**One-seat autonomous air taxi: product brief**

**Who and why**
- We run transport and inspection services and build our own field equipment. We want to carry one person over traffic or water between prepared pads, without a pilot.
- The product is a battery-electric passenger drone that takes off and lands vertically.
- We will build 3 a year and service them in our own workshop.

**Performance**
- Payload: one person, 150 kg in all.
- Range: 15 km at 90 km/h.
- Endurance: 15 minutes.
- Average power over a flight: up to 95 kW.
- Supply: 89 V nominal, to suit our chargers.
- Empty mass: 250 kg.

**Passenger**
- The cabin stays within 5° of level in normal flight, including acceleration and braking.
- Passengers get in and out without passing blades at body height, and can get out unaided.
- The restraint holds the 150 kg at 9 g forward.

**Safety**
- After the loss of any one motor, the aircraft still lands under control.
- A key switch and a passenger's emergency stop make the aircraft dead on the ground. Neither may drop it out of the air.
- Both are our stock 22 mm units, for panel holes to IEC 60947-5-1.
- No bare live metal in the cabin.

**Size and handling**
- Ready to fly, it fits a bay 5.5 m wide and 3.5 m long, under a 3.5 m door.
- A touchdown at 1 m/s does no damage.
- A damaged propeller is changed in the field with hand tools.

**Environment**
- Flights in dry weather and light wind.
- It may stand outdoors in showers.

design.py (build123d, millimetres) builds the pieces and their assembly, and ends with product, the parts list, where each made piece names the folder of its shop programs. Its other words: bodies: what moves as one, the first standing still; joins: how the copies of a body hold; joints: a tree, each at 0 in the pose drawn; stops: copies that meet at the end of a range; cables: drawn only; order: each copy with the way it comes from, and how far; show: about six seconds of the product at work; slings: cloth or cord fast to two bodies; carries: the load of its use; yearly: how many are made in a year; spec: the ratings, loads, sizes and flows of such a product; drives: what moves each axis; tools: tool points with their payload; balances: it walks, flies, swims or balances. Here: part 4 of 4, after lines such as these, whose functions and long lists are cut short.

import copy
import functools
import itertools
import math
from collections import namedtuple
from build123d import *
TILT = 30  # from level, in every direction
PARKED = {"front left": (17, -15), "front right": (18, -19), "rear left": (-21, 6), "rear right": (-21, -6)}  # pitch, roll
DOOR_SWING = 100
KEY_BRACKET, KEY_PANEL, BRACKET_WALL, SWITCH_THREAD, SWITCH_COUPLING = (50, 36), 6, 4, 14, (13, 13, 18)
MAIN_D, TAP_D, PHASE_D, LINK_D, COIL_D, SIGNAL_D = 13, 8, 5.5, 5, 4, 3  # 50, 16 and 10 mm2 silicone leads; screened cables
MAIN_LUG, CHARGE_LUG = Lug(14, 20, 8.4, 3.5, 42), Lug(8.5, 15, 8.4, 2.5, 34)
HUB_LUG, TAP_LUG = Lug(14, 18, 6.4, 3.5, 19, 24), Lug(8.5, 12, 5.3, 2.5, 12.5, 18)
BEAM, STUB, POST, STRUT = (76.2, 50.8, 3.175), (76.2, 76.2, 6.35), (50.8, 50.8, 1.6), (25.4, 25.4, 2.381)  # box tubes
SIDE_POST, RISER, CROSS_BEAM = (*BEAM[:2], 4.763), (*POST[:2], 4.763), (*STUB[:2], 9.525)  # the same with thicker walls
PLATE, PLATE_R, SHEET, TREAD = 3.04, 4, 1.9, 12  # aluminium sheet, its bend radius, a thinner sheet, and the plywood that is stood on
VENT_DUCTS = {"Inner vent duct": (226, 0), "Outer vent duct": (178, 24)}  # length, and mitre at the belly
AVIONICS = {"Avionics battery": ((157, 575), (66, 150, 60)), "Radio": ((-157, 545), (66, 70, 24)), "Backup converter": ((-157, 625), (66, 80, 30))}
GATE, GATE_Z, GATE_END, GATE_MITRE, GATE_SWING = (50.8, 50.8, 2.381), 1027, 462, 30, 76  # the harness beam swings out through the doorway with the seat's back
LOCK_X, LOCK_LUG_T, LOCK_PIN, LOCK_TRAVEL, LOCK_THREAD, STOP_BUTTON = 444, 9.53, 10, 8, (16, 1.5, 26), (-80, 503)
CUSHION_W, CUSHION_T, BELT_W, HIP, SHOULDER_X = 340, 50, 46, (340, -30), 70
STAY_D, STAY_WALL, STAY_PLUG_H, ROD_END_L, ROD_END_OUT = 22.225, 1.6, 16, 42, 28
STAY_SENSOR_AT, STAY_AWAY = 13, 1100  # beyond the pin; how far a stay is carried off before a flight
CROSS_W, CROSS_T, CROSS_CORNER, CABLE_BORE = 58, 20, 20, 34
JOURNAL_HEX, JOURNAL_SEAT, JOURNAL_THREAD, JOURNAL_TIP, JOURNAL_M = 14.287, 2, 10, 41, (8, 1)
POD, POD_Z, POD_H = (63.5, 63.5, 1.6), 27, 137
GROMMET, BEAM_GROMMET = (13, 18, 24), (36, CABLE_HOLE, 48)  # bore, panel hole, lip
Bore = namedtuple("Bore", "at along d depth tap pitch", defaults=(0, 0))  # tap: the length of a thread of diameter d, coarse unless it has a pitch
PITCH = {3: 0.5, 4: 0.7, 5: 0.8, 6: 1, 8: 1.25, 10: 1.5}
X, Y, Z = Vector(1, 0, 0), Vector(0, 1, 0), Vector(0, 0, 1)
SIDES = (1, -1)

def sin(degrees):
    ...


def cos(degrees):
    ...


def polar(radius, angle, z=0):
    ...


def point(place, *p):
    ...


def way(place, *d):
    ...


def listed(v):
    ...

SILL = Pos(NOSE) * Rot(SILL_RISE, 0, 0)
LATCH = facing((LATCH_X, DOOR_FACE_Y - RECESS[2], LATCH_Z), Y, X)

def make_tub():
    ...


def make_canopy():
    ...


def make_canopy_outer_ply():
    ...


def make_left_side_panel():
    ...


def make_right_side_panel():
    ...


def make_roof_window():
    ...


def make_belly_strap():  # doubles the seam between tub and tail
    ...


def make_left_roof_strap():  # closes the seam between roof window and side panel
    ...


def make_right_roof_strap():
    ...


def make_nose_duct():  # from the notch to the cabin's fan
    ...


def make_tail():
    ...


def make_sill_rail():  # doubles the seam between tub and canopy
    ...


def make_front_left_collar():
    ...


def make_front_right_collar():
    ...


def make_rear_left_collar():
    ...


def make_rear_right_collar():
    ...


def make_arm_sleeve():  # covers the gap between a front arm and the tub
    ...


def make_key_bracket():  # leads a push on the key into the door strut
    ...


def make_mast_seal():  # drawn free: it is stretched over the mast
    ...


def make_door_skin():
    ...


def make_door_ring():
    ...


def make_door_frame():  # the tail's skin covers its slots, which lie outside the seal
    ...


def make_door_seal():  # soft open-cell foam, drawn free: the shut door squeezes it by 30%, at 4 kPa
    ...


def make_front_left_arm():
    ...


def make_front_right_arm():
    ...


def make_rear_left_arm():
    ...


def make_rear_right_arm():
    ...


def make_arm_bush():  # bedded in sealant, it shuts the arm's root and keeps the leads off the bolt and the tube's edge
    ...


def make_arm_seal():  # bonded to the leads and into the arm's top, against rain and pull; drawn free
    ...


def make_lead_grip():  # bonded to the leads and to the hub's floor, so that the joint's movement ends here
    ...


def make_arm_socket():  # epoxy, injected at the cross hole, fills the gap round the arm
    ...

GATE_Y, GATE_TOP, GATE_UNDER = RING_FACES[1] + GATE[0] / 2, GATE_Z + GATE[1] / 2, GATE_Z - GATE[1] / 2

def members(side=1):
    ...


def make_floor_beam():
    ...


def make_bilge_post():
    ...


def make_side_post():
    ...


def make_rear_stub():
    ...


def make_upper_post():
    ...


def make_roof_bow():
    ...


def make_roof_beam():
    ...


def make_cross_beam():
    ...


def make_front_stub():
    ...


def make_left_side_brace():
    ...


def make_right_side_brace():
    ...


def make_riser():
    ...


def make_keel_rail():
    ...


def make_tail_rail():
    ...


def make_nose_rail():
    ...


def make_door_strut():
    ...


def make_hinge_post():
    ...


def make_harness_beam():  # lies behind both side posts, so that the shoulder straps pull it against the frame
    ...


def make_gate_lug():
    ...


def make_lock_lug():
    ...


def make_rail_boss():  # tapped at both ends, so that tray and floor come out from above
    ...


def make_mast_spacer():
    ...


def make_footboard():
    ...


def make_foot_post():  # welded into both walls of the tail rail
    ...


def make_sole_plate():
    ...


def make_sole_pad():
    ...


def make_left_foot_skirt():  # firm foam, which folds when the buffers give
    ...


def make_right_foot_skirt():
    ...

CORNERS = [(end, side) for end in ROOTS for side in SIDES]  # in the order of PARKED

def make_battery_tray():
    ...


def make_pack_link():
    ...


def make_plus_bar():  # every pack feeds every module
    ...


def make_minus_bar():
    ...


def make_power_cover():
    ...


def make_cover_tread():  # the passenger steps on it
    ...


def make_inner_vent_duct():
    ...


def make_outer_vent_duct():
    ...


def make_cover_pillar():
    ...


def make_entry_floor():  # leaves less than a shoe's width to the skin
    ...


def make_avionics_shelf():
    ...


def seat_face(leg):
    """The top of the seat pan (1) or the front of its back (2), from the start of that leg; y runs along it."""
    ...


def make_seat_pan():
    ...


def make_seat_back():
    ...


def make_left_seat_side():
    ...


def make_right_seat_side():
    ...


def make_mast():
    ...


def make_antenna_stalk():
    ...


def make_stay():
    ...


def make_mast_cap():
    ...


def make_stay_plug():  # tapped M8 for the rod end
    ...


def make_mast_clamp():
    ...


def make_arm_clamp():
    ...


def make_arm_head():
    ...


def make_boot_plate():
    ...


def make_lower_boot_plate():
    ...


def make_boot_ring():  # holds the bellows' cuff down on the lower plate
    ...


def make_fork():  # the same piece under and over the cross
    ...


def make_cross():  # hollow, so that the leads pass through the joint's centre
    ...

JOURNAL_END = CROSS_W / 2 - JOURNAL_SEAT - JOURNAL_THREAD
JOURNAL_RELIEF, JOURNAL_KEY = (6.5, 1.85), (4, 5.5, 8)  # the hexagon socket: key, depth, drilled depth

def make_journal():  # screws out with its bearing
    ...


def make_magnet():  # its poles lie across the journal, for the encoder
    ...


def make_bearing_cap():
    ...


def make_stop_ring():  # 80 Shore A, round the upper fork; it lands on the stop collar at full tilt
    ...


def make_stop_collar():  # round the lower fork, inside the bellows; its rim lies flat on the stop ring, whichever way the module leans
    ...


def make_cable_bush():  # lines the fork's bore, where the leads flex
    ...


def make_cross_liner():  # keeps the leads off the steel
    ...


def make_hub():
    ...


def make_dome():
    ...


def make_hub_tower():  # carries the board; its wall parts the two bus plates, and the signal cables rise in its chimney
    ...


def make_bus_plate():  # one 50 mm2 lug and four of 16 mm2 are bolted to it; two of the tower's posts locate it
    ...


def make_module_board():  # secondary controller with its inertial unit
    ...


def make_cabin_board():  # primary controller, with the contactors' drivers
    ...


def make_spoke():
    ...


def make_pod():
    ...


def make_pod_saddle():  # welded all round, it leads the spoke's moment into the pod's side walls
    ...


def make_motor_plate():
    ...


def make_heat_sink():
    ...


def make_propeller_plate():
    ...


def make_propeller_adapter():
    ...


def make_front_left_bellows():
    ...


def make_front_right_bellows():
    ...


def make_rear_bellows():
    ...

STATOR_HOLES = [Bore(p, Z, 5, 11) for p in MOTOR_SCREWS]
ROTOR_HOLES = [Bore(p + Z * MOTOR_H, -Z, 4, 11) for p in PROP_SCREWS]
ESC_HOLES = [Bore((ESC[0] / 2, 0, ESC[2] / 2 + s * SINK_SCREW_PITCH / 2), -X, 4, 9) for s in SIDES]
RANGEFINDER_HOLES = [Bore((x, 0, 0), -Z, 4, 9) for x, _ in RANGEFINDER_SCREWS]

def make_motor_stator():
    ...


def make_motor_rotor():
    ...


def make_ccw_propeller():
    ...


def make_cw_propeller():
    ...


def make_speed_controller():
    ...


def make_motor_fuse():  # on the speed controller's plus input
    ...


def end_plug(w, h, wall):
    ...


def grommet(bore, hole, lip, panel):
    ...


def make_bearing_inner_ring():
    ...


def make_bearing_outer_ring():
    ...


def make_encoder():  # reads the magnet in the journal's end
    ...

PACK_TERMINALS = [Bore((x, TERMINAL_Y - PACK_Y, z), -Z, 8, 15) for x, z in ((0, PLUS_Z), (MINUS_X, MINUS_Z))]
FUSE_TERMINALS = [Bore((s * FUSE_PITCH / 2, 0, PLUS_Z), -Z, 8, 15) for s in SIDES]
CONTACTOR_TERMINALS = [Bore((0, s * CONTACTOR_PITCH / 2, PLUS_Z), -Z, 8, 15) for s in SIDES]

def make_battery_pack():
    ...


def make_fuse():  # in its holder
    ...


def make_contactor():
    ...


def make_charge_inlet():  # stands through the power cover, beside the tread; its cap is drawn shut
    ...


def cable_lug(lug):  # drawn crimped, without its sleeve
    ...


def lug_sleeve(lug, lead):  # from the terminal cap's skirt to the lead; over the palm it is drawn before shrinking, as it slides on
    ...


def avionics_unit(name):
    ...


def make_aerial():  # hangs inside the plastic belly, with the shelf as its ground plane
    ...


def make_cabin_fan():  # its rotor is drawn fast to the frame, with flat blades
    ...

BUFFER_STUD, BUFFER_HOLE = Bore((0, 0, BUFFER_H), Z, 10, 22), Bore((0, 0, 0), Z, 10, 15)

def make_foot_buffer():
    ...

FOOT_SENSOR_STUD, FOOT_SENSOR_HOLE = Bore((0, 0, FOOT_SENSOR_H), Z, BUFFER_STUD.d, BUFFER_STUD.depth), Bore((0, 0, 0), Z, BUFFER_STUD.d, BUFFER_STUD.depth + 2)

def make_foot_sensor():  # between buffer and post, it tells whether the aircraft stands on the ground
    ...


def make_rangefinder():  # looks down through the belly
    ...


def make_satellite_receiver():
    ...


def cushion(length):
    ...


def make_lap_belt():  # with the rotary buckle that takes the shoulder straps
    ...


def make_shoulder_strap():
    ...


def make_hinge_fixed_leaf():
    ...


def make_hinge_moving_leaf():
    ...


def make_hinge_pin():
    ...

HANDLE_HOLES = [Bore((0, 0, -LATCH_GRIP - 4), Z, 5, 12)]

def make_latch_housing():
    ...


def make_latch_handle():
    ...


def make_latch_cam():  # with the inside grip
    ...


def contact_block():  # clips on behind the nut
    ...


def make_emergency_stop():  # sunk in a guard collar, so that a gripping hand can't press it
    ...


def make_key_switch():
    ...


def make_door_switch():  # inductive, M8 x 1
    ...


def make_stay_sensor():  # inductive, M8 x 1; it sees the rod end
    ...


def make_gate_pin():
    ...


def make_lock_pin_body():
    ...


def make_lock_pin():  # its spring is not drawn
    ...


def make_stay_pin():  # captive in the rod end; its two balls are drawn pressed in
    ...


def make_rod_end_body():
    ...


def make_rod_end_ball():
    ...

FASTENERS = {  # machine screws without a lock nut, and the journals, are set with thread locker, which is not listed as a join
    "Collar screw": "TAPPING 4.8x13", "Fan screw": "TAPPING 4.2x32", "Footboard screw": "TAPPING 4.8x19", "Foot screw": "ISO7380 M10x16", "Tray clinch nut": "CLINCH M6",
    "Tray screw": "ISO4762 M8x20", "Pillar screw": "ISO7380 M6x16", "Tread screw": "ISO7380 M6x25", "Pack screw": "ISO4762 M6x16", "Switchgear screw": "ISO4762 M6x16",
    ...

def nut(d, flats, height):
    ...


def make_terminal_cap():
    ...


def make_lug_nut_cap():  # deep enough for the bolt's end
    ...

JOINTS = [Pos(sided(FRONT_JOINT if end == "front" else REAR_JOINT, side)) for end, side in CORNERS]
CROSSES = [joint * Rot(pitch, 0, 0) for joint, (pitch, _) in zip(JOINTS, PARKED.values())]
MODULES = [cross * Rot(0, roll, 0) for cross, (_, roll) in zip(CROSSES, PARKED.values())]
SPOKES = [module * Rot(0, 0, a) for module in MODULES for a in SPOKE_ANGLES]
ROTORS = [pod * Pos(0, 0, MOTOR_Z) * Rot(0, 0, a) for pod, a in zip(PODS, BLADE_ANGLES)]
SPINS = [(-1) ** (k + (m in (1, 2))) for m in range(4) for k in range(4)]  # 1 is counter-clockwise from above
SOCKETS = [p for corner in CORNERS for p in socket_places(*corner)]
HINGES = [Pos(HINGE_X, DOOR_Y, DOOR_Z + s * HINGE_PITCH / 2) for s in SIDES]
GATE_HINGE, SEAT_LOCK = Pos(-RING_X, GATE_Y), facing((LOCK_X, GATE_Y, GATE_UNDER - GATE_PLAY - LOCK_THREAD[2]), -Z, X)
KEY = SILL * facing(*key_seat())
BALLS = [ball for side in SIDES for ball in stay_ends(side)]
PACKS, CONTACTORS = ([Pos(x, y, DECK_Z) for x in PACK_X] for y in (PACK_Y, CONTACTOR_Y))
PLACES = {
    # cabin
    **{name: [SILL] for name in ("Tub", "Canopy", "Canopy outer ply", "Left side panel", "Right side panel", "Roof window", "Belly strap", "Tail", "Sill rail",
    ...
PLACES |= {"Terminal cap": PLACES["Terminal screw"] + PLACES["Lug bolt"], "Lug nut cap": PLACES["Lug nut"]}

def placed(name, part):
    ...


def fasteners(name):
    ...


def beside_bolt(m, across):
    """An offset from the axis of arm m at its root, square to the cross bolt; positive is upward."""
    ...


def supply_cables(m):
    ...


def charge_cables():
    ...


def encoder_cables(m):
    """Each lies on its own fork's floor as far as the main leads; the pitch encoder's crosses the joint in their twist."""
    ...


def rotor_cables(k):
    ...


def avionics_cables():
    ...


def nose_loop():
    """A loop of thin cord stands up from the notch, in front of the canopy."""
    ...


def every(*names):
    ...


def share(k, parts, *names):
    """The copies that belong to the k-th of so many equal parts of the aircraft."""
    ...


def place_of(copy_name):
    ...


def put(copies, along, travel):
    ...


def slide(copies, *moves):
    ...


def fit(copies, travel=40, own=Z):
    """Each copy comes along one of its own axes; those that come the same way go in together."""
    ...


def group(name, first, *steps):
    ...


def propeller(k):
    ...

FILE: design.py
def frame_steps():
    ring = (put(every(name), Y, 100) for name in ("Bilge post", "Side post", "Rear stub", "Upper post", "Roof bow"))
    return [[{"put": ["Floor beam-1"]}], *ring, put("Roof beam-1", -Z, 60), put(every("Keel rail"), -Y, 60), put(every("Gate lug", "Lock lug"), Y, 60),
            put(every("Tail rail", "Door strut"), Y, 60),
            put(every("Riser"), Z, 60), put("Cross beam-1", Z, 120), fit(every("Front stub"), 60, X), put(every("Nose rail"), -Y, 60),
            put(every("Left side brace", "Right side brace"), Z, 60),
            put(every("Foot post"), -Z, 90), put("Hinge post-1", Y, 40), put("Door frame-1", Y, 40), fit(every("Footboard")), fit(every("Footboard screw")),
            put(every("Rail boss"), -Z, 90), fit(every("Roof beam plug")[1:] + every("Tail rail plug", "Nose rail plug"), 15, -Z), fit(share(0, 2, "Hinge clinch nut"), 10),
            fit(every("Arm socket")[1::2], 180), fit(every("Arm socket")[::2], 60), fit(every("Beam grommet"), 20), put("Key bracket-1", X, 20),
            *(put(f"{name.capitalize()} collar-1", way(SOCKETS[2 * m], Z), 60) for m, name in enumerate(PARKED))]


def power_steps():
    bolts, nuts, caps, screws = every("Lug bolt"), every("Lug nut"), every("Lug nut cap"), every("Terminal screw")
    return [group("tray", ["Battery tray-1"], fit(every("Tray clinch nut", "Cover pillar"), 10), fit(every("Pillar screw"), 20)),
            slide(["@tray"], Z * 8, X * 900), fit(every("Tray screw")), put(every(*VENT_DUCTS), -Z, 100),
            slide(every("Battery pack"), Z * 30, Y * 8, Z * 300), fit(every("Fuse", "Contactor", "Charge inlet"), 300), fit(every("Pack screw", "Switchgear screw"), 300),
            group("plus bar", ["Plus bar-1"], fit(["Charge lug-1"]), fit(["Charge lug sleeve-1"], 40, X), fit(bolts[:1]), fit(nuts[:1]), fit(caps[:1])), put("@plus bar", Z, 200),
            slide(every("Pack link"), Z * 200), fit(share(0, 2, "Main lug"), 200), fit(share(0, 4, "Main lug sleeve"), 40, X), slide(share(1, 4, "Main lug sleeve"), Y * 32, Z * 200), fit(screws[len(PACKS):], 200),
            group("minus bar", ["Minus bar-1"], fit(["Charge lug-2", *share(1, 2, "Main lug")]), fit(["Charge lug sleeve-2", *share(1, 2, "Main lug sleeve")], 40, X), fit(bolts[1:]), fit(nuts[1:]), fit(caps[1:])), put("@minus bar", Z, 200),
            fit(screws[:len(PACKS)], 200), fit(every("Terminal cap"), 200),
            put("Power cover-1", Z, 220), put("Cover tread-1", Z, 100), fit(every("Cover screw", "Tread screw"), 30)]


def inside_steps():
    ajar = GATE_SWING - 10
    return [group("shelf", ["Avionics shelf-1"], fit(every("Shelf clinch nut"), 10), fit(every("Standoff"), 20, -Z), fit(every("Shelf grommet")),
                  fit(every("Rangefinder", "Aerial"), 20, -Z), fit(every("Aerial nut") + every("Avionics screw")[-2:], 20)),
            put("@shelf", -Z, 200), fit(every("Shelf screw"), 20), fit(every("Cabin board", *AVIONICS), 100), fit(every("Cabin board screw") + every("Avionics screw")[:-2], 100),
            slide(["Entry floor-1"], Z * 440, -Y * 1400), fit(every("Floor screw")), *power_steps(),
            group("seat", ["Seat pan-1"], put("Left seat side-1", X, 80), put("Right seat side-1", -X, 80), fit(every("Emergency stop")),
                  fit(["Panel nut-2"]), fit(every("Stop contacts"), 20, -Z), fit(every("Seat cushion"), 400, -Y),
                  fit(every("Lap belt"), 110), fit(share(0, 2, "Harness screw"), 20), fit(share(0, 2, "Harness nut"), 20)),
            slide(["@seat"], Z * 260, -Y * 900), fit(every("Seat screw"), 400),  # with a long key, between the packs
            group("backrest", ["Harness beam-1"], put("Seat back-1", X, 660), fit(every("Harness beam plug"), 15, -Z), fit(every("Back cushion"), 60),
                  put(every("Shoulder strap"), Z - Y, 200), fit(share(1, 2, "Harness screw"), 20), fit(share(1, 2, "Harness nut"), 70)),
            fit(every("Gate washer"), 60, Y), [{**put("@backrest", polar(1, ajar), 600)[0], "turn": {"at": listed(GATE_HINGE.position), "axis": listed(Z), "angle": ajar}}],
            fit(every("Gate pin"), 80), group("plunger", every("Lock pin body", "Lock pin"), fit(every("Lock pin nut"), 30, -Z)), put("@plunger", -Z, 30)]


def skin_steps():
    up = way(SILL, Z)
    return [*(group(f"{side} side", [f"{side} side panel-1"], put(f"{side} roof strap-1", -X * s, 60)) + put(f"@{side} side", X * s, 250) for side, s in zip(("Left", "Right"), SIDES)),
            put("Roof window-1", up, 400), group("air inlet", ["Nose duct-1"], fit(every("Cabin fan")), fit(every("Fan screw"))),
            group("belly", ["Tub-1"], fit(every("Sill rail", "Belly strap"), 750), put("@air inlet", way(SILL, Y), 1750)), put("@belly", -Z, 900), fit(every("Collar screw"), 20),
            *(group(f"{name} arm", [f"{name.capitalize()} arm-1"], fit(every("Arm sleeve")[m:m + 1], 230, -Z), fit(share(m, 4, "Arm bush"), 35, -Z), fit(share(m, 4, "Arm seal")))
              + put(f"@{name} arm", way(SOCKETS[2 * m], Z), 230) for m, name in enumerate(PARKED)),
            fit(share(0, 2, "Root bolt"), 92), *(slide([c], way(place_of(c), Z) * 15, beside_bolt(m, 60), Z * 900) for m, c in enumerate(share(0, 2, "Root nut"))),
            *(slide([c], way(place_of(c), Z) * 92, -X * place_of(c).position.X * 0.3, way(place_of(c), Z) * 900) for c in share(1, 2, "Root bolt", "Root nut")),
            fit(every("Mast seal")), fit(every("Mast"), 200), put(every("Mast spacer"), -Y, 50), fit(every("Mast bolt"), 70), fit(every("Mast nut"), 15), put("Roof beam plug-1", -Y, 15),
            group("tail", ["Tail-1"], put("Door seal-1", Y, 200)), put("@tail", Vector(0, cos(11), sin(11)), 300), fit(every("Door switch", "Key switch")),
            fit(every("Door switch nut")), *(slide([c], way(KEY, -Z) * 12, way(KEY, Y) * 70, -X * 300, Y * 400) for c in ("Panel nut-1", "Key contacts-1")),
            group("foot", ["Sole plate-1"], put("Left foot skirt-1", Z, 20), put("Right foot skirt-1", Z, 300), fit(every("Sole pad"), 20, -Z)),
            put(every("Foot sensor"), -Z, 40), put(every("Foot buffer"), -Z, 40), put("@foot", -Z, 300), fit(every("Foot screw")),
            put(every("Hinge fixed leaf"), Y, 30), fit(share(0, 2, "Hinge screw"), 20),
            group("door skin", ["Door skin-1"], fit(every("Latch housing"), 60), fit(every("Panel nut")[2:]), fit(every("Latch handle"), 60)),
            group("door", ["Door ring-1"], fit(share(1, 2, "Hinge clinch nut"), 10), put(every("Hinge moving leaf"), -Y, 30), fit(share(1, 2, "Hinge screw"), 20),
                  put("@door skin", Y, 60)),
            put("@door", Y, 250), fit(every("Hinge pin"), 90), *(slide([c], -Y * 30, -X * 100, -Y * 1900) for c in every("Latch cam", "Latch screw")),
            group("canopy", ["Canopy-1"], put("Canopy outer ply-1", way(SILL, 0, -1, 1), 1400)), put("@canopy", way(SILL, 0, -1, 0.1), 1400)]


def joint_steps(m):
    def own(*names):
        return share(m, 4, *names)

    def axis(k):
        journals, inner, outer, magnet, caps, encoder = (share(k, 8, n) for n in ("Journal", "Bearing inner ring", "Bearing outer ring", "Magnet", "Bearing cap", "Encoder"))
        return [*fit(journals), *fit(inner + outer, 20), *fit(magnet, 10), *fit(caps, 10), *fit(encoder, 10), *fit(share(k, 8, "Encoder screw", "Cap screw"), 22)]

    name, up = list(PARKED)[m], way(MODULES[m], Z)
    (lower, upper), bushes = own("Fork"), own("Cable bush")
    return [group(f"{name} upper fork", [upper], fit(bushes[1:], 70)), group(f"{name} cross", own("Cross"), fit(own("Cross liner"))),
            group(f"{name} lower stop", own("Lower boot plate"), fit(own("Stop collar"))), group(f"{name} upper stop", own("Boot plate"), fit(own("Stop ring"))),
            group(f"{name} joint", [lower], fit(bushes[:1], 70), put(f"@{name} cross", Z, 50), axis(2 * m), put(f"@{name} upper fork", up, 70), axis(2 * m + 1),
                  put(f"@{name} lower stop", -Z, 70), fit(own("Arm head"), 20, -Z), fit(own("Head screw"), 70)),
            put(f"@{name} joint", Z, 60), fit(own("Head bolt"), 20), fit(own("Boot ring"), 130), put(BELLOWS[m], Z, 160), fit(own("Boot screw"), 10), put(f"@{name} upper stop", up, 30)]


def module_steps(m):
    def own(*names):
        return share(m, 4, *names)

    def spoke(k):
        def its(*names):
            return share(k, 16, *names)

        return group(f"spoke {k + 1}", its("Pod"), fit(its("Motor plate", "Pod saddle"), 20), fit(its("Spoke"), 20, -Z), fit(its("Pod grommet"), 15),
                     fit(its("Motor stator", "Motor rotor"), 20), fit(its("Motor screw"), 170), fit(its("Speed controller", "Motor fuse"), 150, -Z),
                     fit(its("Heat sink"), 20, X), fit(its("Sink screw"), 20), fit(its("Pod plug"), 20, -Z))

    def bus_plate(k):
        return group(f"bus plate {k + 1}", share(k, 8, "Bus plate"), fit(share(k, 8, "Hub lug nut", "Tap lug nut"), 10)) + put(f"@bus plate {k + 1}", up, 40)

    name, rotors, up = list(PARKED)[m], range(4 * m, 4 * m + 4), way(MODULES[m], Z)
    return [*map(spoke, rotors), group(f"{name} module", own("Hub"), fit(own("Lead grip"), 80), *(put(f"@spoke {k + 1}", way(SPOKES[k], X), 70) for k in rotors)),
            put(f"@{name} module", up, 40), fit(own("Hub screw"), 90), fit(own("Hub tower")), fit(own("Tower screw"), 60), bus_plate(2 * m), bus_plate(2 * m + 1),
            fit(own("Bus screw", "Hub lug", "Tap lug"), 50), fit(own("Hub lug screw", "Tap lug screw")), fit(own("Module board")), fit(own("Module board screw")),
            fit(own("Dome"), 100), fit(own("Dome screw"), 15), fit(own("Propeller adapter")), fit([propeller(k) for k in rotors]), fit(own("Propeller plate")), fit(own("Propeller screw"))]

def stay_steps(k):
    def own(*names):
        return share(k, 2, *names)

    bodies, balls = own("Rod end body"), own("Rod end ball")
    return [fit(own("Mast clamp"), 1250), fit(own("Clamp screw")), fit(own("Stay sensor"), 20, -Z), fit(own("Stay sensor nut"), 20),
            group(f"stay {k + 1}", own("Stay"), fit(own("Stay plug")), fit(own("Rod end nut"), 10), *(put([a, b], way(place_of(a), -X), 40) for a, b in zip(bodies, balls)),
                  fit(own("Stay pin"))),
            put(f"@stay {k + 1}", way(BALLS[2 * k], Z), 80)]


BELLOWS = every("Front left bellows", "Front right bellows", "Rear bellows")
ORDER = [*frame_steps(), *inside_steps(), *skin_steps(), fit(every("Arm clamp"), 130), *stay_steps(1), *stay_steps(0),
         *(fit(every(n), 70) for n in ("Mast cap", "Antenna stalk", "Satellite receiver")), *(steps for m in range(4) for steps in joint_steps(m) + module_steps(m))]


if __name__ == "__main__":
    assembly = Compound(children=[
        *placed("Tub", make_tub()),  # Tub
        *placed("Canopy", make_canopy()),  # Canopy
        *placed("Canopy outer ply", make_canopy_outer_ply()),  # Canopy outer ply
        *placed("Left side panel", make_left_side_panel()),  # Left side panel
        *placed("Right side panel", make_right_side_panel()),  # Right side panel
        *placed("Roof window", make_roof_window()),  # Roof window
        *placed("Belly strap", make_belly_strap()),  # Belly strap
        *placed("Tail", make_tail()),  # Tail
        *placed("Sill rail", make_sill_rail()),  # Sill rail
        *placed("Left roof strap", make_left_roof_strap()),  # Left roof strap
        *placed("Right roof strap", make_right_roof_strap()),  # Right roof strap
        *placed("Nose duct", make_nose_duct()),  # Nose duct
        *placed("Cabin fan", make_cabin_fan()),  # Cabin fan
        *fasteners("Fan screw"),  # Fan screw
        *placed("Front left collar", make_front_left_collar()),  # Front left collar
        *placed("Front right collar", make_front_right_collar()),  # Front right collar
        *placed("Rear left collar", make_rear_left_collar()),  # Rear left collar
        *placed("Rear right collar", make_rear_right_collar()),  # Rear right collar
        *fasteners("Collar screw"),  # Collar screw
        *placed("Floor beam", make_floor_beam()),  # Floor beam
        *placed("Bilge post", make_bilge_post()),  # Bilge post
        *placed("Side post", make_side_post()),  # Side post
        *placed("Rear stub", make_rear_stub()),  # Rear stub
        *placed("Upper post", make_upper_post()),  # Upper post
        *placed("Roof bow", make_roof_bow()),  # Roof bow
        *placed("Roof beam", make_roof_beam()),  # Roof beam
        *placed("Cross beam", make_cross_beam()),  # Cross beam
        *placed("Front stub", make_front_stub()),  # Front stub
        *placed("Left side brace", make_left_side_brace()),  # Left side brace
        *placed("Right side brace", make_right_side_brace()),  # Right side brace
        *placed("Riser", make_riser()),  # Riser
        *placed("Keel rail", make_keel_rail()),  # Keel rail
        *placed("Tail rail", make_tail_rail()),  # Tail rail
        *placed("Nose rail", make_nose_rail()),  # Nose rail
        *placed("Door strut", make_door_strut()),  # Door strut
        *placed("Hinge post", make_hinge_post()),  # Hinge post
        *placed("Rail boss", make_rail_boss()),  # Rail boss
        *placed("Beam grommet", grommet(*BEAM_GROMMET, CROSS_BEAM[2])),  # Beam grommet
        *placed("Roof beam plug", end_plug(*POST)),  # Roof beam plug
        *placed("Tail rail plug", end_plug(*BEAM)),  # Tail rail plug
        *placed("Nose rail plug", end_plug(*STRUT)),  # Nose rail plug
        *placed("Footboard", make_footboard()),  # Footboard
        *fasteners("Footboard screw"),  # Footboard screw
        *placed("Foot post", make_foot_post()),  # Foot post
        *placed("Foot sensor", make_foot_sensor()),  # Foot sensor
        *placed("Foot buffer", make_foot_buffer()),  # Foot buffer
        *placed("Sole plate", make_sole_plate()),  # Sole plate
        *placed("Sole pad", make_sole_pad()),  # Sole pad
        *fasteners("Foot screw"),  # Foot screw
        *placed("Left foot skirt", make_left_foot_skirt()),  # Left foot skirt
        *placed("Right foot skirt", make_right_foot_skirt()),  # Right foot skirt
        *placed("Battery tray", make_battery_tray()),  # Battery tray
        *placed("Power cover", make_power_cover()),  # Power cover
        *placed("Seat pan", make_seat_pan()),  # Seat pan
        *placed("Left seat side", make_left_seat_side()),  # Left seat side
        *placed("Right seat side", make_right_seat_side()),  # Right seat side
        *placed("Door frame", make_door_frame()),  # Door frame
        *placed("Door ring", make_door_ring()),  # Door ring
        *placed("Door skin", make_door_skin()),  # Door skin
        *placed("Door seal", make_door_seal()),  # Door seal
        *placed("Key bracket", make_key_bracket()),  # Key bracket
        *fasteners("Tray clinch nut"),  # Tray clinch nut
        *fasteners("Tray screw"),  # Tray screw
        *placed("Cover pillar", make_cover_pillar()),  # Cover pillar
        *fasteners("Pillar screw"),  # Pillar screw
        *placed("Inner vent duct", make_inner_vent_duct()),  # Inner vent duct
        *placed("Outer vent duct", make_outer_vent_duct()),  # Outer vent duct
        *placed("Battery pack", make_battery_pack()),  # Battery pack
        *fasteners("Pack screw"),  # Pack screw
        *placed("Fuse", make_fuse()),  # Fuse
        *placed("Contactor", make_contactor()),  # Contactor
        *fasteners("Switchgear screw"),  # Switchgear screw
        *placed("Charge inlet", make_charge_inlet()),  # Charge inlet
        *placed("Pack link", make_pack_link()),  # Pack link
        *placed("Plus bar", make_plus_bar()),  # Plus bar
        *placed("Minus bar", make_minus_bar()),  # Minus bar
        *placed("Main lug", cable_lug(MAIN_LUG)),  # Main lug
        *placed("Charge lug", cable_lug(CHARGE_LUG)),  # Charge lug
        *placed("Main lug sleeve", lug_sleeve(MAIN_LUG, MAIN_D)),  # Main lug sleeve
        *placed("Charge lug sleeve", lug_sleeve(CHARGE_LUG, TAP_D)),  # Charge lug sleeve
        *fasteners("Lug bolt"),  # Lug bolt
        *fasteners("Lug nut"),  # Lug nut
        *fasteners("Terminal screw"),  # Terminal screw
        *placed("Terminal cap", make_terminal_cap()),  # Terminal cap
        *placed("Lug nut cap", make_lug_nut_cap()),  # Lug nut cap
        *placed("Cover tread", make_cover_tread()),  # Cover tread
        *fasteners("Tread screw"),  # Tread screw
        *fasteners("Cover screw"),  # Cover screw
        *placed("Entry floor", make_entry_floor()),  # Entry floor
        *placed("Avionics shelf", make_avionics_shelf()),  # Avionics shelf
        *fasteners("Floor screw"),  # Floor screw
        *fasteners("Shelf screw"),  # Shelf screw
        *placed("Shelf grommet", grommet(*GROMMET, SHEET)),  # Shelf grommet
        *fasteners("Standoff"),  # Standoff
        *placed("Cabin board", make_cabin_board()),  # Cabin board
        *fasteners("Cabin board screw"),  # Cabin board screw
        *placed("Avionics battery", avionics_unit("Avionics battery")),  # Avionics battery
        *placed("Radio", avionics_unit("Radio")),  # Radio
        *placed("Backup converter", avionics_unit("Backup converter")),  # Backup converter
        *fasteners("Avionics screw"),  # Avionics screw
        *fasteners("Shelf clinch nut"),  # Shelf clinch nut
        *placed("Aerial", make_aerial()),  # Aerial
        *fasteners("Aerial nut"),  # Aerial nut
        *placed("Rangefinder", make_rangefinder()),  # Rangefinder
        *fasteners("Seat screw"),  # Seat screw
        *placed("Seat back", make_seat_back()),  # Seat back
        *placed("Harness beam", make_harness_beam()),  # Harness beam
        *placed("Harness beam plug", end_plug(*GATE)),  # Harness beam plug
        *placed("Gate lug", make_gate_lug()),  # Gate lug
        *fasteners("Gate washer"),  # Gate washer
        *placed("Gate pin", make_gate_pin()),  # Gate pin
        *placed("Lock lug", make_lock_lug()),  # Lock lug
        *placed("Lock pin body", make_lock_pin_body()),  # Lock pin body
        *placed("Lock pin nut", nut(LOCK_THREAD[0], 24, 8)),  # Lock pin nut
        *placed("Lock pin", make_lock_pin()),  # Lock pin
        *placed("Seat cushion", cushion(350)),  # Seat cushion
        *placed("Back cushion", cushion(490)),  # Back cushion
        *placed("Lap belt", make_lap_belt()),  # Lap belt
        *placed("Shoulder strap", make_shoulder_strap()),  # Shoulder strap
        *fasteners("Harness screw"),  # Harness screw
        *fasteners("Harness nut"),  # Harness nut
        *placed("Hinge fixed leaf", make_hinge_fixed_leaf()),  # Hinge fixed leaf
        *placed("Hinge moving leaf", make_hinge_moving_leaf()),  # Hinge moving leaf
        *placed("Hinge pin", make_hinge_pin()),  # Hinge pin
        *fasteners("Hinge screw"),  # Hinge screw
        *fasteners("Hinge clinch nut"),  # Hinge clinch nut
        *placed("Latch housing", make_latch_housing()),  # Latch housing
        *placed("Latch handle", make_latch_handle()),  # Latch handle
        *placed("Latch cam", make_latch_cam()),  # Latch cam
        *fasteners("Latch screw"),  # Latch screw
        *placed("Panel nut", nut(22, 27, 5)),  # Panel nut
        *placed("Key switch", make_key_switch()),  # Key switch
        *placed("Key contacts", contact_block()),  # Key contacts
        *placed("Emergency stop", make_emergency_stop()),  # Emergency stop
        *placed("Stop contacts", contact_block()),  # Stop contacts
        *placed("Door switch", make_door_switch()),  # Door switch
        *fasteners("Door switch nut"),  # Door switch nut
        *placed("Mast", make_mast()),  # Mast
        *placed("Mast seal", make_mast_seal()),  # Mast seal
        *placed("Mast spacer", make_mast_spacer()),  # Mast spacer
        *fasteners("Mast bolt"),  # Mast bolt
        *fasteners("Mast nut"),  # Mast nut
        *placed("Mast cap", make_mast_cap()),  # Mast cap
        *placed("Antenna stalk", make_antenna_stalk()),  # Antenna stalk
        *placed("Satellite receiver", make_satellite_receiver()),  # Satellite receiver
        *placed("Mast clamp", make_mast_clamp()),  # Mast clamp
        *placed("Arm clamp", make_arm_clamp()),  # Arm clamp
        *fasteners("Clamp screw"),  # Clamp screw
        *placed("Rod end ball", make_rod_end_ball()),  # Rod end ball
        *placed("Rod end body", make_rod_end_body()),  # Rod end body
        *placed("Stay pin", make_stay_pin()),  # Stay pin
        *placed("Stay sensor", make_stay_sensor()),  # Stay sensor
        *fasteners("Stay sensor nut"),  # Stay sensor nut
        *fasteners("Rod end nut"),  # Rod end nut
        *placed("Stay plug", make_stay_plug()),  # Stay plug
        *placed("Stay", make_stay()),  # Stay
        *placed("Front left arm", make_front_left_arm()),  # Front left arm
        *placed("Front right arm", make_front_right_arm()),  # Front right arm
        *placed("Rear left arm", make_rear_left_arm()),  # Rear left arm
        *placed("Rear right arm", make_rear_right_arm()),  # Rear right arm
        *placed("Arm socket", make_arm_socket()),  # Arm socket
        *placed("Arm bush", make_arm_bush()),  # Arm bush
        *placed("Arm seal", make_arm_seal()),  # Arm seal
        *placed("Arm sleeve", make_arm_sleeve()),  # Arm sleeve
        *fasteners("Root bolt"),  # Root bolt
        *fasteners("Root nut"),  # Root nut
        *placed("Arm head", make_arm_head()),  # Arm head
        *fasteners("Head bolt"),  # Head bolt
        *fasteners("Head screw"),  # Head screw
        *placed("Boot plate", make_boot_plate()),  # Boot plate
        *placed("Lower boot plate", make_lower_boot_plate()),  # Lower boot plate
        *placed("Boot ring", make_boot_ring()),  # Boot ring
        *fasteners("Boot screw"),  # Boot screw
        *placed("Fork", make_fork()),  # Fork
        *placed("Stop ring", make_stop_ring()),  # Stop ring
        *placed("Stop collar", make_stop_collar()),  # Stop collar
        *placed("Cable bush", make_cable_bush()),  # Cable bush
        *placed("Cross", make_cross()),  # Cross
        *placed("Cross liner", make_cross_liner()),  # Cross liner
        *placed("Journal", make_journal()),  # Journal
        *placed("Bearing inner ring", make_bearing_inner_ring()),  # Bearing inner ring
        *placed("Bearing outer ring", make_bearing_outer_ring()),  # Bearing outer ring
        *placed("Bearing cap", make_bearing_cap()),  # Bearing cap
        *placed("Magnet", make_magnet()),  # Magnet
        *placed("Encoder", make_encoder()),  # Encoder
        *fasteners("Encoder screw"),  # Encoder screw
        *fasteners("Cap screw"),  # Cap screw
        *placed("Front left bellows", make_front_left_bellows()),  # Front left bellows
        *placed("Front right bellows", make_front_right_bellows()),  # Front right bellows
        *placed("Rear bellows", make_rear_bellows()),  # Rear bellows
        *placed("Hub", make_hub()),  # Hub
        *placed("Lead grip", make_lead_grip()),  # Lead grip
        *fasteners("Hub screw"),  # Hub screw
        *placed("Hub tower", make_hub_tower()),  # Hub tower
        *fasteners("Tower screw"),  # Tower screw
        *placed("Bus plate", make_bus_plate()),  # Bus plate
        *fasteners("Bus screw"),  # Bus screw
        *placed("Hub lug", cable_lug(HUB_LUG)),  # Hub lug
        *fasteners("Hub lug screw"),  # Hub lug screw
        *fasteners("Hub lug nut"),  # Hub lug nut
        *placed("Tap lug", cable_lug(TAP_LUG)),  # Tap lug
        *fasteners("Tap lug screw"),  # Tap lug screw
        *fasteners("Tap lug nut"),  # Tap lug nut
        *placed("Module board", make_module_board()),  # Module board
        *fasteners("Module board screw"),  # Module board screw
        *placed("Dome", make_dome()),  # Dome
        *fasteners("Dome screw"),  # Dome screw
        *placed("Spoke", make_spoke()),  # Spoke
        *placed("Pod", make_pod()),  # Pod
        *placed("Pod saddle", make_pod_saddle()),  # Pod saddle
        *placed("Pod plug", end_plug(*POD)),  # Pod plug
        *placed("Pod grommet", grommet(*GROMMET, POD[2])),  # Pod grommet
        *placed("Motor plate", make_motor_plate()),  # Motor plate
        *placed("Speed controller", make_speed_controller()),  # Speed controller
        *placed("Motor fuse", make_motor_fuse()),  # Motor fuse
        *placed("Heat sink", make_heat_sink()),  # Heat sink
        *fasteners("Sink screw"),  # Sink screw
        *placed("Motor stator", make_motor_stator()),  # Motor stator
        *fasteners("Motor screw"),  # Motor screw
        *placed("Motor rotor", make_motor_rotor()),  # Motor rotor
        *placed("Propeller adapter", make_propeller_adapter()),  # Propeller adapter
        *placed("CCW propeller", make_ccw_propeller()),  # CCW propeller
        *placed("CW propeller", make_cw_propeller()),  # CW propeller
        *placed("Propeller plate", make_propeller_plate()),  # Propeller plate
        *fasteners("Propeller screw"),  # Propeller screw
    ])


def made(material, finish, *names, **more):
    return {n: {"folder": n.lower().replace(" ", "_"), "material": material, "finish": finish, **more} for n in names}


def bought(what, material, finish, **more):
    return {"bought": what, "material": material, "finish": finish, **more}


def threads(holes, pitch=None, male=False):
    return [{"male": male, "d": h.d, "pitch": pitch or PITCH[h.d], "from": listed(h.at), "to": listed(h.along * (h.tap or h.depth) + h.at)} for h in holes]


def pairs(a, b, kind):
    """Joins each copy of a to the copy of b that it belongs to."""
    return [[c, every(b)[k * len(PLACES[b]) // len(PLACES[a])], kind] for k, c in enumerate(every(a))]


def hinge(name, on, moves, place, axis, **more):
    return {"name": name, "type": "hinge", "on": on, "moves": moves, "at": listed(place.position), "axis": listed(way(place, axis)), **more}


def slider(*joint, **more):
    return {**hinge(*joint, **more), "type": "slide"}


def flying(lean, turns):
    tilts = {f"{name} {axis}": to - parked for (name, pose), corner in zip(PARKED.items(), CORNERS) for axis, to, parked in zip(("pitch", "roll"), lean(*corner), pose)}
    return {"move": {**tilts, **{f"rotor {k + 1}": 360 * turns * spin for k, spin in enumerate(SPINS)}}, "seconds": 1, "steady": True}


AL6061, AL7075, AL5052, CROMO = "aluminium 6061-T6", "aluminium 7075-T6", "aluminium 5052-H32", "alloy steel 42CrMo4"
DARK, BRIGHT = "#141518 paint", "aluminium"
MOTOR = "brushless outrunner motor 106 x 57, 100 V, 12 kW, 85 rpm/V, 19 N m continuous, 26 N m for 30 s"
CONTROLLER = "sensorless speed controller 24S, 110 V, 200 A, isolated input, with a 175 A fuse on its plus lead"
PLUNGER = "index plunger M16x1.5, pin 10, travel 8, with rest position"
DOOR_LATCH = "quarter-turn latch M22 with wing knob, inside grip and detent"
ROD_END = "lined rod end M8 x 42, male"
KEY_SWITCH = "key switch 22 mm with contact block, 2 NO, 24 V 6 A"
EMERGENCY_STOP = "mushroom stop button 22 mm with guard collar and contact block, 2 NC, 24 V 6 A"
PANEL_THREAD = threads([Bore((0, 0, 0), -Z, 22, SWITCH_THREAD)], 1.5, male=True)
MODULE_PIECES = ("Boot plate", "Stop ring", "Hub", "Hub screw", "Lead grip", "Hub tower", "Tower screw", "Bus plate", "Bus screw", "Hub lug", "Hub lug screw", "Hub lug nut", "Tap lug",
                 "Tap lug screw", "Tap lug nut", "Module board", "Module board screw", "Dome", "Dome screw", "Spoke", "Pod", "Pod saddle", "Pod plug", "Pod grommet",
                 "Motor plate", "Speed controller", "Motor fuse", "Heat sink", "Sink screw", "Motor stator", "Motor screw")
FORK_PIECES = ("Fork", "Cable bush", "Bearing outer ring", "Bearing cap", "Encoder", "Encoder screw", "Cap screw")
STAYS = ("left stay", "right stay")
STAY_OFF = [{}, {}, *({stay: STAY_AWAY} for stay in STAYS)]  # for each module

product = {
    "name": "Autonomous one-seat air taxi",
    "yearly": 3,
    "pieces": {
        **made("PC", "#141518 plastic", "Tub", "Left side panel", "Right side panel", "Belly strap", "Left roof strap", "Right roof strap", "Tail", "Sill rail"),
        **made("PC", "#f2f2f0 plastic", "Canopy", "Canopy outer ply"),
        **made("PC", "#1d2530 plastic", "Roof window"),
        **made("ASA", "#f2f2f0 plastic", "Door skin"),
        **made("PA12", "black plastic", *(f"{name.capitalize()} collar" for name in PARKED), "Hub tower", "Key bracket", "Nose duct", "Arm bush", "Arm sleeve", "Cross liner", "Stop collar"),
        **made("PA12", DARK, "Dome"),
        **made(AL6061, BRIGHT, *(name.capitalize() for name in members()), "Foot post"),
        **made(AL6061, BRIGHT, "Rail boss", "Cover pillar", "Mast", "Mast spacer", "Mast cap", "Antenna stalk", "Heat sink", "Gate lug", "Lock lug", *VENT_DUCTS),
        **made(AL5052, BRIGHT, "Door frame", "Door ring", "Battery tray", "Power cover", "Avionics shelf", "Seat pan", "Left seat side", "Right seat side", "Seat back",
               "Boot plate", "Lower boot plate", "Boot ring", "Bearing cap", "Propeller adapter"),
        **made("plywood", "dark grey paint", "Footboard", "Entry floor", "Cover tread"),
        **made(AL5052, DARK, "Sole plate", "Propeller plate"),
        **made(AL6061, DARK, "Spoke", "Pod", "Pod saddle", "Motor plate", "Hub", "Stay", "Stay plug", "Mast clamp", "Arm clamp"),
        **made(AL7075, DARK, "Arm head"),
        **made(AL7075, BRIGHT, "Fork", "Arm socket"),
        **made(CROMO, DARK, *(f"{name.capitalize()} arm" for name in PARKED)),
        **made(CROMO, "blackened steel", "Cross", threads=threads([Bore(polar(CROSS_W / 2 - JOURNAL_SEAT - 0.5, a), polar(-1, a), JOURNAL_M[0], JOURNAL_THREAD - 0.5)
                                                                    for a in (0, 90, 180, 270)], 1)),
        **made(CROMO, "blackened steel", "Journal", threads=threads([Bore((0, 0, JOURNAL_END), Z, JOURNAL_M[0], JOURNAL_THREAD - JOURNAL_RELIEF[1])], 1, male=True)),
        **made("rubber EPDM", "black rubber", "Stop ring", "Cable bush", "Arm seal", "Lead grip", "Mast seal", "Sole pad"),
        **made("foam", "black rubber", "Door seal", "Left foot skirt", "Right foot skirt"),
        **made("copper", "copper", "Bus plate"),
        **made("copper", "#e8701a paint", "Pack link", "Plus bar", "Minus bar"),
        **made("FR4", "green plastic", "Module board", "Cabin board"),
        "Motor stator": bought(MOTOR, "steel", DARK, grams=1055, threads=threads(STATOR_HOLES)),
        "Motor rotor": bought(MOTOR, "steel", DARK, grams=645, threads=threads(ROTOR_HOLES)),
        "CCW propeller": bought("carbon propeller 31 x 12, counter-clockwise", "carbon fibre", "#202124 plastic", grams=180),
        "CW propeller": bought("carbon propeller 31 x 12, clockwise", "carbon fibre", "#202124 plastic", grams=180),
        "Speed controller": bought(CONTROLLER, "aluminium", DARK, grams=290, threads=threads(ESC_HOLES)),
        "Motor fuse": bought(CONTROLLER, "PA6", "black plastic", grams=25),
        **{name: bought(what, "copper", "nickel", grams=grams) for name, what, grams in (
            ("Main lug", "tubular cable lug 50 mm2, M8", 28), ("Charge lug", "tubular cable lug 16 mm2, M8", 10),
            ("Hub lug", "right-angle tubular cable lug 50 mm2, M6", 28), ("Tap lug", "right-angle tubular cable lug 16 mm2, M5", 9))},
        **{f"{name} plug": bought(f"ribbed tube plug {w} x {h}", "LDPE", "black plastic", grams=grams)
           for name, (w, h, _), grams in (("Pod", POD, 16), ("Roof beam", POST, 11), ("Tail rail", BEAM, 16), ("Nose rail", STRUT, 3), ("Harness beam", GATE, 11))},
        "Terminal cap": bought("push-on insulating cap for an M8 socket head, skirt 24, 600 V", "silicone", "black rubber", grams=1.5),
        "Lug nut cap": bought("push-on insulating cap for an M8 nut, skirt 24, 600 V", "silicone", "black rubber", grams=2.7),
        **{f"{name} lug sleeve": bought(f"shrink sleeve for a {size} mm2 cable lug, 600 V", "LDPE", "black rubber", grams=grams)
           for name, size, grams in (("Main", 50, 3), ("Charge", 16, 1))},
        "Shelf grommet": bought("rubber grommet for an 18 mm hole, bore 13, 2 mm panel", "rubber", "black rubber", grams=2),
        "Pod grommet": bought("rubber grommet for an 18 mm hole, bore 13, 1.6 mm panel", "rubber", "black rubber", grams=2),
        "Beam grommet": bought("rubber grommet for a 40 mm hole, bore 36, 9.5 mm panel", "rubber", "black rubber", grams=6),
        **{name: bought("sewn disc bellows 194 x 95, coated fabric", "fabric", "black rubber", grams=90) for name in ("Front left bellows", "Front right bellows", "Rear bellows")},
        "Encoder": bought("on-axis absolute magnetic encoder 3.3 V, 12 bit, PWM, in an aluminium housing", "aluminium", BRIGHT, grams=13),  # the cap's screws clamp it
        "Magnet": bought("NdFeB disc magnet 6 x 3, diametrically magnetised", "NdFeB", "nickel", grams=0.6),
        "Battery pack": bought("lithium-ion pack 24S, 89 V, 68 Ah, 480 A, 600 A for 30 s, 11 milliohm, in a sealed fireproof case with burst disc, "
                               "with protection, main fuse, thermistors, insulation monitor and a fused auxiliary output",
                               "aluminium", "dark grey paint", grams=32000, threads=threads(PACK_TERMINALS)),
        "Fuse": bought("fuse 125 V DC, 600 A, in a holder with M8 terminals", "PA6", "black plastic", grams=220, threads=threads(FUSE_TERMINALS)),
        "Contactor": bought("sealed contactor 500 A, coil 12 V 3 W, with precharge and auxiliary contact", "PA6", "black plastic", grams=430, threads=threads(CONTACTOR_TERMINALS)),
        "Charge inlet": bought("touch-safe charge inlet 125 V DC, 80 A, with fuse, pilot contact, cap and tails", "PA6", "black plastic", grams=200),
        "Avionics battery": bought("LiFePO4 battery 12.8 V, 6 Ah, with protection and thermistor", "ABS", "dark grey plastic", grams=720),
        "Radio": bought("command and stop radio 12 V, 4 W, with two closed contacts that open only on a stop command", "aluminium", "grey paint", grams=140),
        "Aerial": bought("stub aerial 868 MHz, through-hole mount M8 x 1", "ABS", "black plastic", grams=20, threads=threads([Bore((0, 0, 0), Z, 8, 10)], 1, male=True)),
        "Backup converter": bought("isolated DC converter 110 V to 13.8 V, 60 W, current limited", "aluminium", BRIGHT, grams=250),
        "Cabin fan": bought("axial fan 60 x 60 x 25, 12 V, 2 W, 38 m3/h", "PBT-GF30", "black plastic", grams=64),
        "Foot buffer": bought("cellular polyurethane buffer 100 x 80, M10 stud and M10 insert, 7 kN at half height", "rubber", "black rubber", grams=430,
                              threads=threads([BUFFER_STUD], male=True) + threads([BUFFER_HOLE])),
        "Foot sensor": bought("sealed in-line force sensor 10 kN, M10 stud and M10 socket, 12 V, NPN, on above a push of 250 N", "stainless steel", "steel", grams=200,
                              threads=threads([FOOT_SENSOR_STUD], male=True) + threads([FOOT_SENSOR_HOLE])),
        "Rangefinder": bought("laser rangefinder 5 V, 100 m", "ABS", "black plastic", grams=45, threads=threads(RANGEFINDER_HOLES)),
        "Satellite receiver": bought("satellite receiver with compass, 5 V, CAN", "ABS", "light grey plastic", grams=35),
        "Key switch": bought(KEY_SWITCH, "zinc", "chrome", grams=36, threads=PANEL_THREAD),
        "Key contacts": bought(KEY_SWITCH, "PA6", "grey plastic", grams=20),
        "Emergency stop": bought(EMERGENCY_STOP, "PA6", "red plastic", grams=28, threads=PANEL_THREAD),
        "Stop contacts": bought(EMERGENCY_STOP, "PA6", "grey plastic", grams=17),
        **{name: bought("inductive sensor M8 x 1, 12 V, NPN, factor 1, range 4", "stainless steel", "steel", grams=10, threads=threads([Bore((0, 0, 0), -Z, 8, 30)], 1, male=True))
           for name in ("Door switch", "Stay sensor")},
        "Panel nut": bought("panel nut M22 x 1.5", "brass", "nickel", grams=10, threads=threads([Bore((0, 0, 0), Z, 22, 5)], 1.5)),
        "Hinge fixed leaf": bought("frame half of a take-apart hinge 80 x 57, with a stop at 100 degrees", "stainless steel", "steel", grams=135),
        "Hinge moving leaf": bought("door half of a take-apart hinge 80 x 57", "stainless steel", "steel", grams=120),
        "Hinge pin": bought("hinge pin 6 x 80, knurled under the head", "stainless steel", "steel", grams=19),
        "Latch housing": bought(DOOR_LATCH, "zinc", DARK, grams=80, threads=PANEL_THREAD),
        "Latch handle": bought(DOOR_LATCH, "zinc", DARK, grams=65, threads=threads(HANDLE_HOLES)),
        "Latch cam": bought(DOOR_LATCH, "steel", "zinc steel", grams=65),
        "Rod end body": bought(ROD_END, "steel", "zinc steel", grams=22, threads=threads([Bore((ROD_END_L, 0, 0), -X, 8, 25)], male=True)),
        "Rod end ball": bought(ROD_END, "steel", "steel", grams=10),
        "Stay pin": bought("ball lock pin 8 x 28, button head, stainless", "stainless steel 304", "stainless steel", grams=30),
        "Gate pin": bought("hinge pin 10 x 70, knurled under the head", "stainless steel", "steel", grams=46),
        "Lock pin body": bought(PLUNGER, "steel", "zinc steel", grams=40, threads=threads([Bore((0, 0, 0), -Z, LOCK_THREAD[0], LOCK_THREAD[2])], LOCK_THREAD[1], male=True)),
        "Lock pin": bought(PLUNGER, "steel", "red plastic", grams=32),
        "Lock pin nut": bought("thin nut M16 x 1.5", "steel", "zinc steel", grams=18, threads=threads([Bore((0, 0, 0), Z, LOCK_THREAD[0], 8)], LOCK_THREAD[1])),
        "Seat cushion": bought("seat cushion 340 x 350 x 50", "foam", "dark grey plastic", grams=450),
        "Back cushion": bought("back cushion 340 x 490 x 50", "foam", "dark grey plastic", grams=600),
        "Lap belt": bought("lap belt with rotary buckle", "fabric", "black rubber", grams=520),
        "Shoulder strap": bought("shoulder strap with adjuster", "fabric", "black rubber", grams=120),
        "Bearing inner ring": {"bought": "BEARING 6001"},
        "Bearing outer ring": {"bought": "BEARING 6001"},
        **{name: {"bought": size} for name, size in FASTENERS.items()},
    },
    "bodies": {
        "cabin": [],
        **{f"{name} cross": share(m, 4, "Cross", "Cross liner", "Journal", "Bearing inner ring", "Magnet") for m, name in enumerate(PARKED)},
        **{f"{name} module": share(m, 4, *MODULE_PIECES) + share(2 * m + 1, 8, *FORK_PIECES) for m, name in enumerate(PARKED)},
        **{f"propeller {k + 1}": [propeller(k), *share(k, 16, "Motor rotor", "Propeller adapter", "Propeller plate", "Propeller screw")] for k in range(16)},
        "door": [*every("Door ring", "Door skin", "Hinge moving leaf", "Latch housing"), *share(1, 2, "Hinge screw", "Hinge clinch nut"), "Panel nut-3"],
        "handle": every("Latch handle", "Latch cam", "Latch screw"),
        "backrest": every("Harness beam", "Harness beam plug", "Seat back", "Back cushion", "Shoulder strap") + share(1, 2, "Harness screw", "Harness nut"),
        "lock pin": every("Lock pin"),
        **{stay: share(k, 2, "Stay", "Stay plug", "Rod end nut", "Rod end body", "Rod end ball", "Stay pin") for k, stay in enumerate(STAYS)},
    },

    "joins": [join for a, b, kind in [
        ("Bilge post", "Floor beam", "weld"), ("Side post", "Bilge post", "weld"), ("Rear stub", "Side post", "weld"), ("Upper post", "Rear stub", "weld"),
        ("Upper post", "Roof bow", "weld"), ("Roof beam", "Roof bow", "weld"), ("Keel rail", "Floor beam", "weld"), ("Tail rail", "Floor beam", "weld"),
        ("Riser", "Keel rail", "weld"), ("Riser", "Cross beam", "weld"), ("Front stub", "Cross beam", "weld"), ("Nose rail", "Keel rail", "weld"),
        ("Seat back", "Harness beam", "weld"), ("Foot post", "Tail rail", "weld"), ("Door strut", "Side post", "weld"), ("Door strut", "Door frame", "weld"),
        ("Left foot skirt", "Sole plate", "glue"), ("Right foot skirt", "Sole plate", "glue"), ("Left seat side", "Seat pan", "weld"), ("Right seat side", "Seat pan", "weld"),
        ("Hinge post", "Door frame", "weld"), ("Pod saddle", "Spoke", "weld"), ("Pod", "Pod saddle", "weld"), ("Motor plate", "Pod", "weld"),
        ("Sill rail", "Tub", "glue"), ("Canopy", "Sill rail", "glue"), ("Belly strap", "Tub", "glue"), ("Tail", "Belly strap", "glue"), ("Tail", "Door frame", "glue"),
        *((panel, other, "glue") for panel in ("Left side panel", "Right side panel") for other in ("Tub", "Canopy", "Tail")),
        ("Roof window", "Canopy", "glue"), ("Roof window", "Tail", "glue"), ("Door seal", "Tail", "glue"), ("Door skin", "Door ring", "glue"),
        *((f"{side} roof strap", other, "glue") for side in ("Left", "Right") for other in (f"{side} side panel", "Roof window")),
        ("Canopy outer ply", "Canopy", "glue"),  # all over, under a vacuum bag on the forming plug
        ("Nose duct", "Sill rail", "glue"), ("Nose duct", "Tub", "glue"), *((duct, "Battery tray", "glue") for duct in VENT_DUCTS),
        ("Cross liner", "Cross", "glue"), ("Lead grip", "Hub", "glue"), ("Stay pin", "Rod end ball", "glue"),
        ("Main lug sleeve", "Main lug", "press"), ("Charge lug sleeve", "Charge lug", "press"),
        ("Hub lug nut", "Bus plate", "press"), ("Tap lug nut", "Bus plate", "press"), ("Shelf clinch nut", "Avionics shelf", "press"),
        ("Seat cushion", "Seat pan", "glue"), ("Back cushion", "Seat back", "glue"),  # by self-adhesive hook-and-loop tape
        ("Sole pad", "Sole plate", "glue"), ("Mast seal", "Roof window", "glue"), ("Stop ring", "Boot plate", "glue"), ("Stop collar", "Lower boot plate", "glue"), ("Spoke", "Hub", "glue"),
        ("Cable bush", "Fork", "glue"), ("Mast cap", "Mast", "glue"), ("Antenna stalk", "Mast cap", "glue"), ("Satellite receiver", "Antenna stalk", "glue"), ("Stay plug", "Stay", "glue"),
        ("Tray clinch nut", "Battery tray", "press"), ("Standoff", "Avionics shelf", "press"), ("Bearing inner ring", "Journal", "press"),
        *((f"{tube} plug", tube, "press") for tube in ("Pod", "Roof beam", "Tail rail", "Nose rail", "Harness beam")),
        ("Hinge pin", "Hinge fixed leaf", "press"), ("Lug nut cap", "Lug nut", "press"), ("Mast clamp", "Mast", "clamp")] for join in pairs(a, b, kind)] + [
        *([brace, stub, "weld"] for k, brace in enumerate(every("Left side brace", "Right side brace")) for stub in share(k, 2, "Front stub", "Rear stub")),
        *(["Hinge post-1", strut, "weld"] for strut in share(1, 2, "Door strut")),
        ["Key bracket-1", "Door strut-2", "glue"], ["Lock lug-1", "Side post-1", "weld"], ["Gate pin-1", "Gate lug-1", "press"],
        *([lug, "Side post-2", "weld"] for lug in every("Gate lug")),
        *([boss, every("Keel rail", "Tail rail")[k // 2], "glue"] for k, boss in enumerate(every("Rail boss"))),
        *([c, f"{name.capitalize()} arm-1", "glue"] for m, name in enumerate(PARKED)
          for c in share(m, 4, "Arm socket", "Arm head", "Arm bush", "Arm seal") + every("Arm sleeve")[m:m + 1]),
        *([f"{name.capitalize()} collar-1", stub, "glue"] for name, stub in zip(PARKED, every("Front stub", "Rear stub"))),
        *([socket, every("Front stub", "Rear stub")[k // 2], "glue"] for k, socket in enumerate(every("Arm socket"))),
        *([BELLOWS[k % 4], plate, "glue"] for k, plate in enumerate(every("Boot plate", "Lower boot plate"))),  # by hook-and-loop tape, which also closes the bellows' seam
        *([cap, screw, "press"] for cap, screw in zip(every("Terminal cap"), every("Terminal screw", "Lug bolt"))),
        *([magnet, journal, "glue"] for magnet, journal in zip(every("Magnet"), every("Journal")[::2])),
        *([clinch, every("Door frame", "Door ring")[k // 4], "press"] for k, clinch in enumerate(every("Hinge clinch nut"))),
        *([clamp, arm, "clamp"] for clamp, arm in zip(every("Arm clamp"), every("Rear left arm", "Rear right arm")))],
    "joints": [
        # No actuator tilts a module: the difference between its rotors' thrusts does. The stop is a cone, so each axis has its whole range with the other level.
        *(joint for m, (name, (pitch, roll)) in enumerate(PARKED.items()) for joint in (
            hinge(f"{name} pitch", "cabin", f"{name} cross", JOINTS[m], X, range=[-TILT - pitch, TILT - pitch], holds_by="load",
                  after={**STAY_OFF[m], f"{name} roll": -roll}),
            hinge(f"{name} roll", f"{name} cross", f"{name} module", CROSSES[m], Y, range=[-TILT - roll, TILT - roll], holds_by="load",
                  after={**STAY_OFF[m], f"{name} pitch": -pitch}))),
        *(hinge(f"rotor {k + 1}", f"{list(PARKED)[k // 4]} module", f"propeller {k + 1}", rotor, Z) for k, rotor in enumerate(ROTORS)),
        hinge("door", "cabin", "door", HINGES[0], Z, range=[0, DOOR_SWING], after={"latch": 90}, holds_by="hand"),
        hinge("latch", "door", "handle", LATCH, Z, range=[0, 90], holds_by=["Latch housing-1", "Latch handle-1"]),
        hinge("seat back", "cabin", "backrest", GATE_HINGE * Pos(0, 0, GATE_Z), Z, range=[0, GATE_SWING], after={"latch": 90, "door": DOOR_SWING, "seat lock": LOCK_TRAVEL},
              holds_by=["Lock pin-1", "Harness beam-1"]),
        slider("seat lock", "cabin", "lock pin", SEAT_LOCK, Z, range=[0, LOCK_TRAVEL], holds_by=["Lock pin body-1", "Lock pin-1"]),
        # The stays are ground gear: they are unpinned before a flight, and their sensors forbid arming until then.
        *(slider(stay, "cabin", stay, BALLS[2 * k], Z, range=[0, STAY_AWAY], comes_out=True) for k, stay in enumerate(STAYS)),
    ],
    "stops": [
        *({"joint": f"{name} {axis}", "at": s * TILT - parked, "between": share(m, 4, "Stop ring", "Stop collar")}
          for m, (name, pose) in enumerate(PARKED.items()) for axis, parked in zip(("pitch", "roll"), pose) for s in SIDES),
        {"joint": "door", "at": 0, "between": ["Door ring-1", "Door seal-1"]},
        {"joint": "door", "at": DOOR_SWING, "between": ["Hinge moving leaf-1", "Hinge fixed leaf-1"]},
        *({"joint": "latch", "at": angle, "between": ["Latch handle-1", "Latch housing-1"]} for angle in (0, 90)),
        {"joint": "seat back", "at": 0, "between": ["Harness beam-1", "Side post-1"]},
        {"joint": "seat back", "at": GATE_SWING, "between": ["Harness beam-1", "Door frame-1"]},
        *({"joint": "seat lock", "at": end, "between": ["Lock pin-1", "Lock pin body-1"]} for end in (0, LOCK_TRAVEL)),
        *({"joint": stay, "at": 0, "between": [f"Rod end ball-{2 * k + 1}", f"Mast clamp-{k + 1}"]} for k, stay in enumerate(STAYS)),
    ],
    "slings": [[boot, "cabin", f"{name} module"] for boot, name in zip(BELLOWS, PARKED)],
    "drives": [{"joint": f"rotor {k + 1}", "by": share(k, 16, "Motor stator", "Motor rotor"), "rated": 19, "peak": 22, "speed": 6200 * 6} for k in range(16)],  # the controller's 200 A set the peak
    "tools": [{"on": "Seat pan-1", "at": listed(point(seat_face(1), 0, 250, CUSHION_T)), "payload_kg": 150}],
    "balances": True,
    # One rail of 89 V, insulated from the frame: each pack feeds the plus bar through its contactor, 310 A in loaded hover, or 410 A if another has dropped out.
    #   Each module, 310 A in hover, up to 590 A in a landing with one motor out, 660 A at peak: a 600 A fuse, and two 50 mm2 leads through the arm and the cross to the bus plates.
    #   Each motor, 77 A for 279 N of thrust (4890 rpm, 11.6 N m) and 165 A for 450 N (6080 rpm, 19.3 N m): two 16 mm2 leads through the spoke,
    #   a 175 A fuse, its speed controller, and three 10 mm2 leads on to the stator.
    #   Loaded hover takes 106 kW and cruise 92 kW: 15 km at 90 km/h with 90 s of hover use 18 of the 24.2 kWh, and warm the packs by 20 K.
    #   The charge inlet, 80 A, lies on the two bars, and charges the packs through their contactors.
    # Two lanes of 12 V, 4 A each: A from the avionics battery, B from the converter. Each has its own fuse, key contact, stop contact, flight hold, radio contact and cables.
    #   Every coil, every link and the cabin board's own supply is fed from both through diodes, and has a fuse of its own.
    #   Each module board has 12 V and a CAN pair of its own from its link cable; it reads its pitch and roll encoders and commands four speed controllers by signal leads.
    #   If the cabin board falls silent, each module holds its corner level by its own inertial unit and encoders, and lets down.
    #   Satellite receiver (CAN), rangefinder, radio, fan, door switch, stay and foot sensors, charge pilot and the four pack monitors each have a latching socket and a cable.
    #   On both boards, sockets for different supplies differ in series or pin count.
    # Stop circuit: on the ground, key switch or emergency stop opens both lanes, and all four contactors drop.
    #   In the air neither cuts anything: each lane's flight hold bridges both while its foot sensor (A left, B right) feels no weight, and keeps coils, links and board fed.
    #   The processor reads the open contact and lands at once; the contactors drop when both feet carry weight. The holds need no processor, and either one is enough.
    #   Only the ground crew's guarded radio stop lies behind the holds, for an unmanned run-away or an aircraft on its side. A transistor closes each contactor:
    #   for a flight with door shut, stays off and charger unplugged; for charging on the charge pilot, with all speed controllers held disarmed.
    #   Its auxiliary contact then holds it, whatever the processor does.
    "cables": [*(c for m in range(4) for c in supply_cables(m) + encoder_cables(m)), *(c for k in range(16) for c in rotor_cables(k)), *charge_cables(), *avionics_cables(), nose_loop()],
    "order": [step for steps in ORDER for step in steps],
    "show": [
        {"move": {**dict.fromkeys(STAYS, STAY_AWAY), "latch": 90}, "seconds": 0.6},
        {"move": {"door": DOOR_SWING, "seat lock": LOCK_TRAVEL}, "seconds": 0.5}, {"move": {"seat back": GATE_SWING}, "seconds": 0.4},  # the way in
        {"move": {"seat back": 0}, "seconds": 0.4}, {"move": {"door": 0, "seat lock": 0}, "seconds": 0.5}, {"move": {"latch": 0}, "seconds": 0.2},
        flying(lambda end, side: (0, 0), 3),  # run up and level
        flying(lambda end, side: (20, 0), 8),  # forward
        flying(lambda end, side: (0, 18), 13),  # sideways
        flying(lambda end, side: (-18 * side, 8 if end == "front" else -8), 18),  # yaw
        flying(lambda end, side: (0, 0), 22),  # hover
    ],
    "carries": [{"on": ["Seat pan-1"], "newtons": 1470}],
    "spec": {"grams": 250000, "volts": 89, "watts": 95000, "run_hours": 0.25,
             "loads": [*({"on": hub, "newtons": thrust, "way": [0, 0, 1]} for hub, thrust in (("Hub-1", 1600), ("Hub-3", 1800))),
                       {"on": "Motor plate-1", "newtons": 450, "way": listed(way(MODULES[0], Z))},
                       *({"on": step, "newtons": 1470, "way": [0, 0, -1]} for step in ("Entry floor-1", "Cover tread-1")),
                       {"on": "Harness beam-1", "newtons": 5300, "way": [0, -1, 0], "at": [0, GATE_Y, GATE_TOP]}]},  # the shoulders' share of 150 kg at 9 g
}
